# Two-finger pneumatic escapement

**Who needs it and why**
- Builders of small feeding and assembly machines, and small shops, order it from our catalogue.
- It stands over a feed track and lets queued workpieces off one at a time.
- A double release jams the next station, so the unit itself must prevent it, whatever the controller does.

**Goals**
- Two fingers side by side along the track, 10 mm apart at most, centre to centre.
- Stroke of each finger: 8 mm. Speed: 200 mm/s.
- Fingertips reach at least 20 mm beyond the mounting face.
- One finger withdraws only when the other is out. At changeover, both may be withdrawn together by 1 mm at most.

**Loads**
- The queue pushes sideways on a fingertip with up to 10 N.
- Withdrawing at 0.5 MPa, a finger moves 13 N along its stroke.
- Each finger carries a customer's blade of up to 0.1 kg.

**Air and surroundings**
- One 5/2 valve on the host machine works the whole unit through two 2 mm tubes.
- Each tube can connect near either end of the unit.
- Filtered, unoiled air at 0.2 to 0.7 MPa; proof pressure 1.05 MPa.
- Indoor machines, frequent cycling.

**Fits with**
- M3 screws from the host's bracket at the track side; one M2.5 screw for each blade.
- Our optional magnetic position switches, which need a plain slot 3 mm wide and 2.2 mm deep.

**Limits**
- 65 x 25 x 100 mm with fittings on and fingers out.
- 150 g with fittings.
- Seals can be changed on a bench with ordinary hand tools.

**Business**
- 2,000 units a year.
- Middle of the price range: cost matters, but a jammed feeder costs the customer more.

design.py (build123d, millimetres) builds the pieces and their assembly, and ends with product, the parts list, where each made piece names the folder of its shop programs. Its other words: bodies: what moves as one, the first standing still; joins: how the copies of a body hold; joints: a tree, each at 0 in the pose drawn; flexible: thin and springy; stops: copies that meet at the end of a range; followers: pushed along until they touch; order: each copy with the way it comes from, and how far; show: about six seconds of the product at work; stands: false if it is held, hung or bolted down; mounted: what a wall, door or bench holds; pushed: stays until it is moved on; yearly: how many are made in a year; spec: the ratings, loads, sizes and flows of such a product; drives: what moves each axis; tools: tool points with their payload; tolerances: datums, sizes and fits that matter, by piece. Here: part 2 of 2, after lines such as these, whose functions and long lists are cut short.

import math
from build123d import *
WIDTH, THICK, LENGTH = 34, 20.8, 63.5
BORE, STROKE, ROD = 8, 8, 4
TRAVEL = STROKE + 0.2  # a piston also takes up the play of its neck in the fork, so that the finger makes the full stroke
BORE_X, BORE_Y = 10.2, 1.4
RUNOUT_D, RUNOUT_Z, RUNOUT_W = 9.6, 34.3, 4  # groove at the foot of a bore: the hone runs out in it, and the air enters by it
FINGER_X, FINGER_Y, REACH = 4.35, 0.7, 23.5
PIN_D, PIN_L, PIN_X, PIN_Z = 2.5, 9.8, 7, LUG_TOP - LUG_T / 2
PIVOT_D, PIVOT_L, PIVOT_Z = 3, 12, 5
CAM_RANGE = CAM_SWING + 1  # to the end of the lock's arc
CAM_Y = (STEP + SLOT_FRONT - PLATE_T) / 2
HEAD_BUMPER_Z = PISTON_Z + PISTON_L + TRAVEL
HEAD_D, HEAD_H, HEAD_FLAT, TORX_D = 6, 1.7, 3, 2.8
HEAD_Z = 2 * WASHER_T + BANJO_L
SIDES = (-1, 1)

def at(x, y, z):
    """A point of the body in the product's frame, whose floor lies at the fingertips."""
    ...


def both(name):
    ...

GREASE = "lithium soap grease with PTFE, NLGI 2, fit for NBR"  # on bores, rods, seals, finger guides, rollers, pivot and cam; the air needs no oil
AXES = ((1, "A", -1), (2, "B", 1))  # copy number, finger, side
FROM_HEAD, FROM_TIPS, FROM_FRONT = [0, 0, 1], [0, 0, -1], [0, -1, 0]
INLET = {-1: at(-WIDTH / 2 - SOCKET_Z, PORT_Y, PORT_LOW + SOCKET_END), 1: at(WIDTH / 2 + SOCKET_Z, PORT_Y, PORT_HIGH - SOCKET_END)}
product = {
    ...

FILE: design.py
    "joints": [
        *[{"name": f"finger {f}", "type": "slide", "on": "housing", "moves": f"slide {f}", "at": at(side * FINGER_X, FINGER_Y, 0), "axis": [0, 0, 1], "range": [0, TRAVEL]} for n, f, side in AXES],
        {"name": "cam", "type": "hinge", "on": "housing", "moves": "rocker", "at": at(0, CAM_Y, PIVOT_Z), "axis": [0, 1, 0], "range": [-CAM_RANGE, CAM_RANGE]},
        *[{"name": f"roller {f}", "type": "hinge", "on": f"slide {f}", "moves": f"follower {f}", "at": at(side * PIN_X, CAM_Y, PIN_Z), "axis": [0, 1, 0]} for n, f, side in AXES],
    ],
    "stops": [
        *[{"joint": f"finger {f}", "at": 0, "between": [f"Rod bumper-{n}", f"Rod gland-{n}"]} for n, f, side in AXES],
        *[{"joint": f"finger {f}", "at": TRAVEL, "between": [f"Piston-{n}", f"Head bumper-{n}"]} for n, f, side in AXES],
    ],
    "followers": [{"joint": "cam", "between": ["Cam-1", *both("Roller")], "pushed": True}],
    # Supply: filtered air at 0.2 to 0.7 MPa from the host's 5/2 valve, whose dump valve is the stop; nothing in the unit is electric.
    # The upper elbow sends B out and A in, the lower one A out and B in. The magnets work the host's switches in the front grooves.
    # One valve works both drives. Rated and peak are the push at 0.5 and 0.7 MPa before friction; the pull is 19 N and 26 N
    # The lip seals drag an estimated 1.3 N. To withdraw against the full queue takes 0.15 to 0.2 MPa greased, and 0.35 MPa with dry guides.
    "drives": [{"joint": f"finger {f}", "by": ["Body-1", f"Piston-{n}"], "rated": 25, "peak": 35, "speed": 200} for n, f, side in AXES],
    "tools": [{"on": f"Finger {f}-1", "at": at(side * FINGER_X, FINGER_Y, -REACH), "payload_kg": 0.1} for n, f, side in AXES],  # a blade, estimated
    "order": [
        {"put": ["Body-1"]},
        {"put": both("Gallery plug"), "from": FROM_HEAD, "travel": 10},
        {"put": both("Sealing ball"), "from": FROM_TIPS, "travel": 10},
        {"put": ["Pivot pin-1"], "from": FROM_FRONT, "travel": 20},
        *[step for n, f, side in AXES for step in (
            {"group": f"gland {f}", "steps": [
                {"put": [f"Rod gland-{n}"]},
                {"put": [f"Rod seal-{n}"], "from": FROM_HEAD, "travel": 10, "grease": GREASE},
                {"put": [f"Gland seal-{n}"], "from": FROM_TIPS, "travel": 10, "grease": GREASE}]},
            {"put": [f"@gland {f}"], "from": FROM_HEAD, "travel": 45},  # screwed down on its shoulder to 0.4 N m, with low-strength thread locker
            {"group": f"piston {f}", "steps": [
                {"put": [f"Piston-{n}"]},
                {"put": [f"Rod bumper-{n}"], "from": FROM_TIPS, "travel": 35},
                {"put": [f"Magnet-{n}"], "from": FROM_HEAD, "travel": 10},
                {"put": [f"Piston seal-{n}"], "from": FROM_TIPS, "travel": 35, "grease": GREASE},
                {"put": [f"Wear ring-{n}"], "from": FROM_HEAD, "travel": 12}]},
            {"put": [f"@piston {f}"], "from": FROM_HEAD, "travel": 60, "grease": GREASE},
            {"group": f"cap {f}", "steps": [
                {"put": [f"Head cap-{n}"]},
                {"put": [f"Cap seal-{n}"], "from": FROM_TIPS, "travel": 10},
                {"put": [f"Head bumper-{n}"], "from": FROM_TIPS, "travel": 10}]},
            {"put": [f"@cap {f}"], "from": FROM_HEAD, "travel": 15},
            {"put": [f"Circlip-{n}"], "from": FROM_HEAD, "travel": 10},
            {"group": f"finger {f}", "steps": [{"put": [f"Finger {f}-1"]}, {"put": [f"Follower pin-{n}"], "from": FROM_FRONT, "travel": 10}]},
            {"put": [f"@finger {f}"], "from": FROM_FRONT, "travel": 25, "grease": GREASE})],
        {"put": ["Guide plate-1"], "from": FROM_FRONT, "travel": 15, "grease": GREASE},
        {"put": both("Roller"), "from": FROM_FRONT, "travel": 15, "grease": GREASE},
        {"put": ["Cam-1"], "from": FROM_FRONT, "travel": 15, "grease": GREASE},
        {"put": ["Cover-1"], "from": FROM_FRONT, "travel": 15},
        {"put": [f"Cover screw-{n}" for n in (1, 2, 3, 4)], "from": FROM_FRONT, "travel": 15},
        *[step for n, f, side in AXES for step in (
            {"put": [f"Port plug-{n}"], "from": [side, 0, 0], "travel": 10},
            {"put": [*[f"{name}-{n}" for name in ("Elbow stud", "Elbow body", "Tube seal", "Grab ring", "Release sleeve")], f"Elbow washer-{2 * n - 1}", f"Elbow washer-{2 * n}"], "from": [side, 0, 0], "travel": 15})],
    ],
    "show": [{"move": {f"finger {f}": to}, "seconds": 1.8, "steady": True} for f in "AB" for to in (STROKE, 0)],
    "stands": False,
    "mounted": ["Body-1"],
    "spec": {
        "grams": 129,
        "size": [WIDTH + 2 * (HEAD_Z + HEAD_H), THICK, LENGTH + REACH],
        "mates": [["Body-1", "M3"], ["Finger A-1", "M2.5"], ["Finger B-1", "M2.5"]],
        "work": [{"drive": f"finger {f}", "by": "fluid", "out": f"finger {f}", "travel": STROKE, "newtons": 13, "rated": 19} for n, f, side in AXES],
        "loads": [
            {"in": "Body-1", "bar": 10.5},  # proof pressure
            *[{"on": f"Finger {f}-1", "newtons": 10, "way": [1, 0, 0], "at": at(side * FINGER_X, FINGER_Y, -REACH)} for n, f, side in AXES],  # push of the queue, estimated
        ],
        "flows": [{"of": "air", "bar": 7, "in": INLET[side], "out": out, "bore": 0.8} for side in SIDES for out in (
            at(side * BORE_X, BORE_Y, HEAD_BUMPER_Z - STROKE / 2), at(-side * (BORE_X - (RUNOUT_D + BORE) / 4), BORE_Y, RUNOUT_Z + RUNOUT_W / 2))],
    },
}
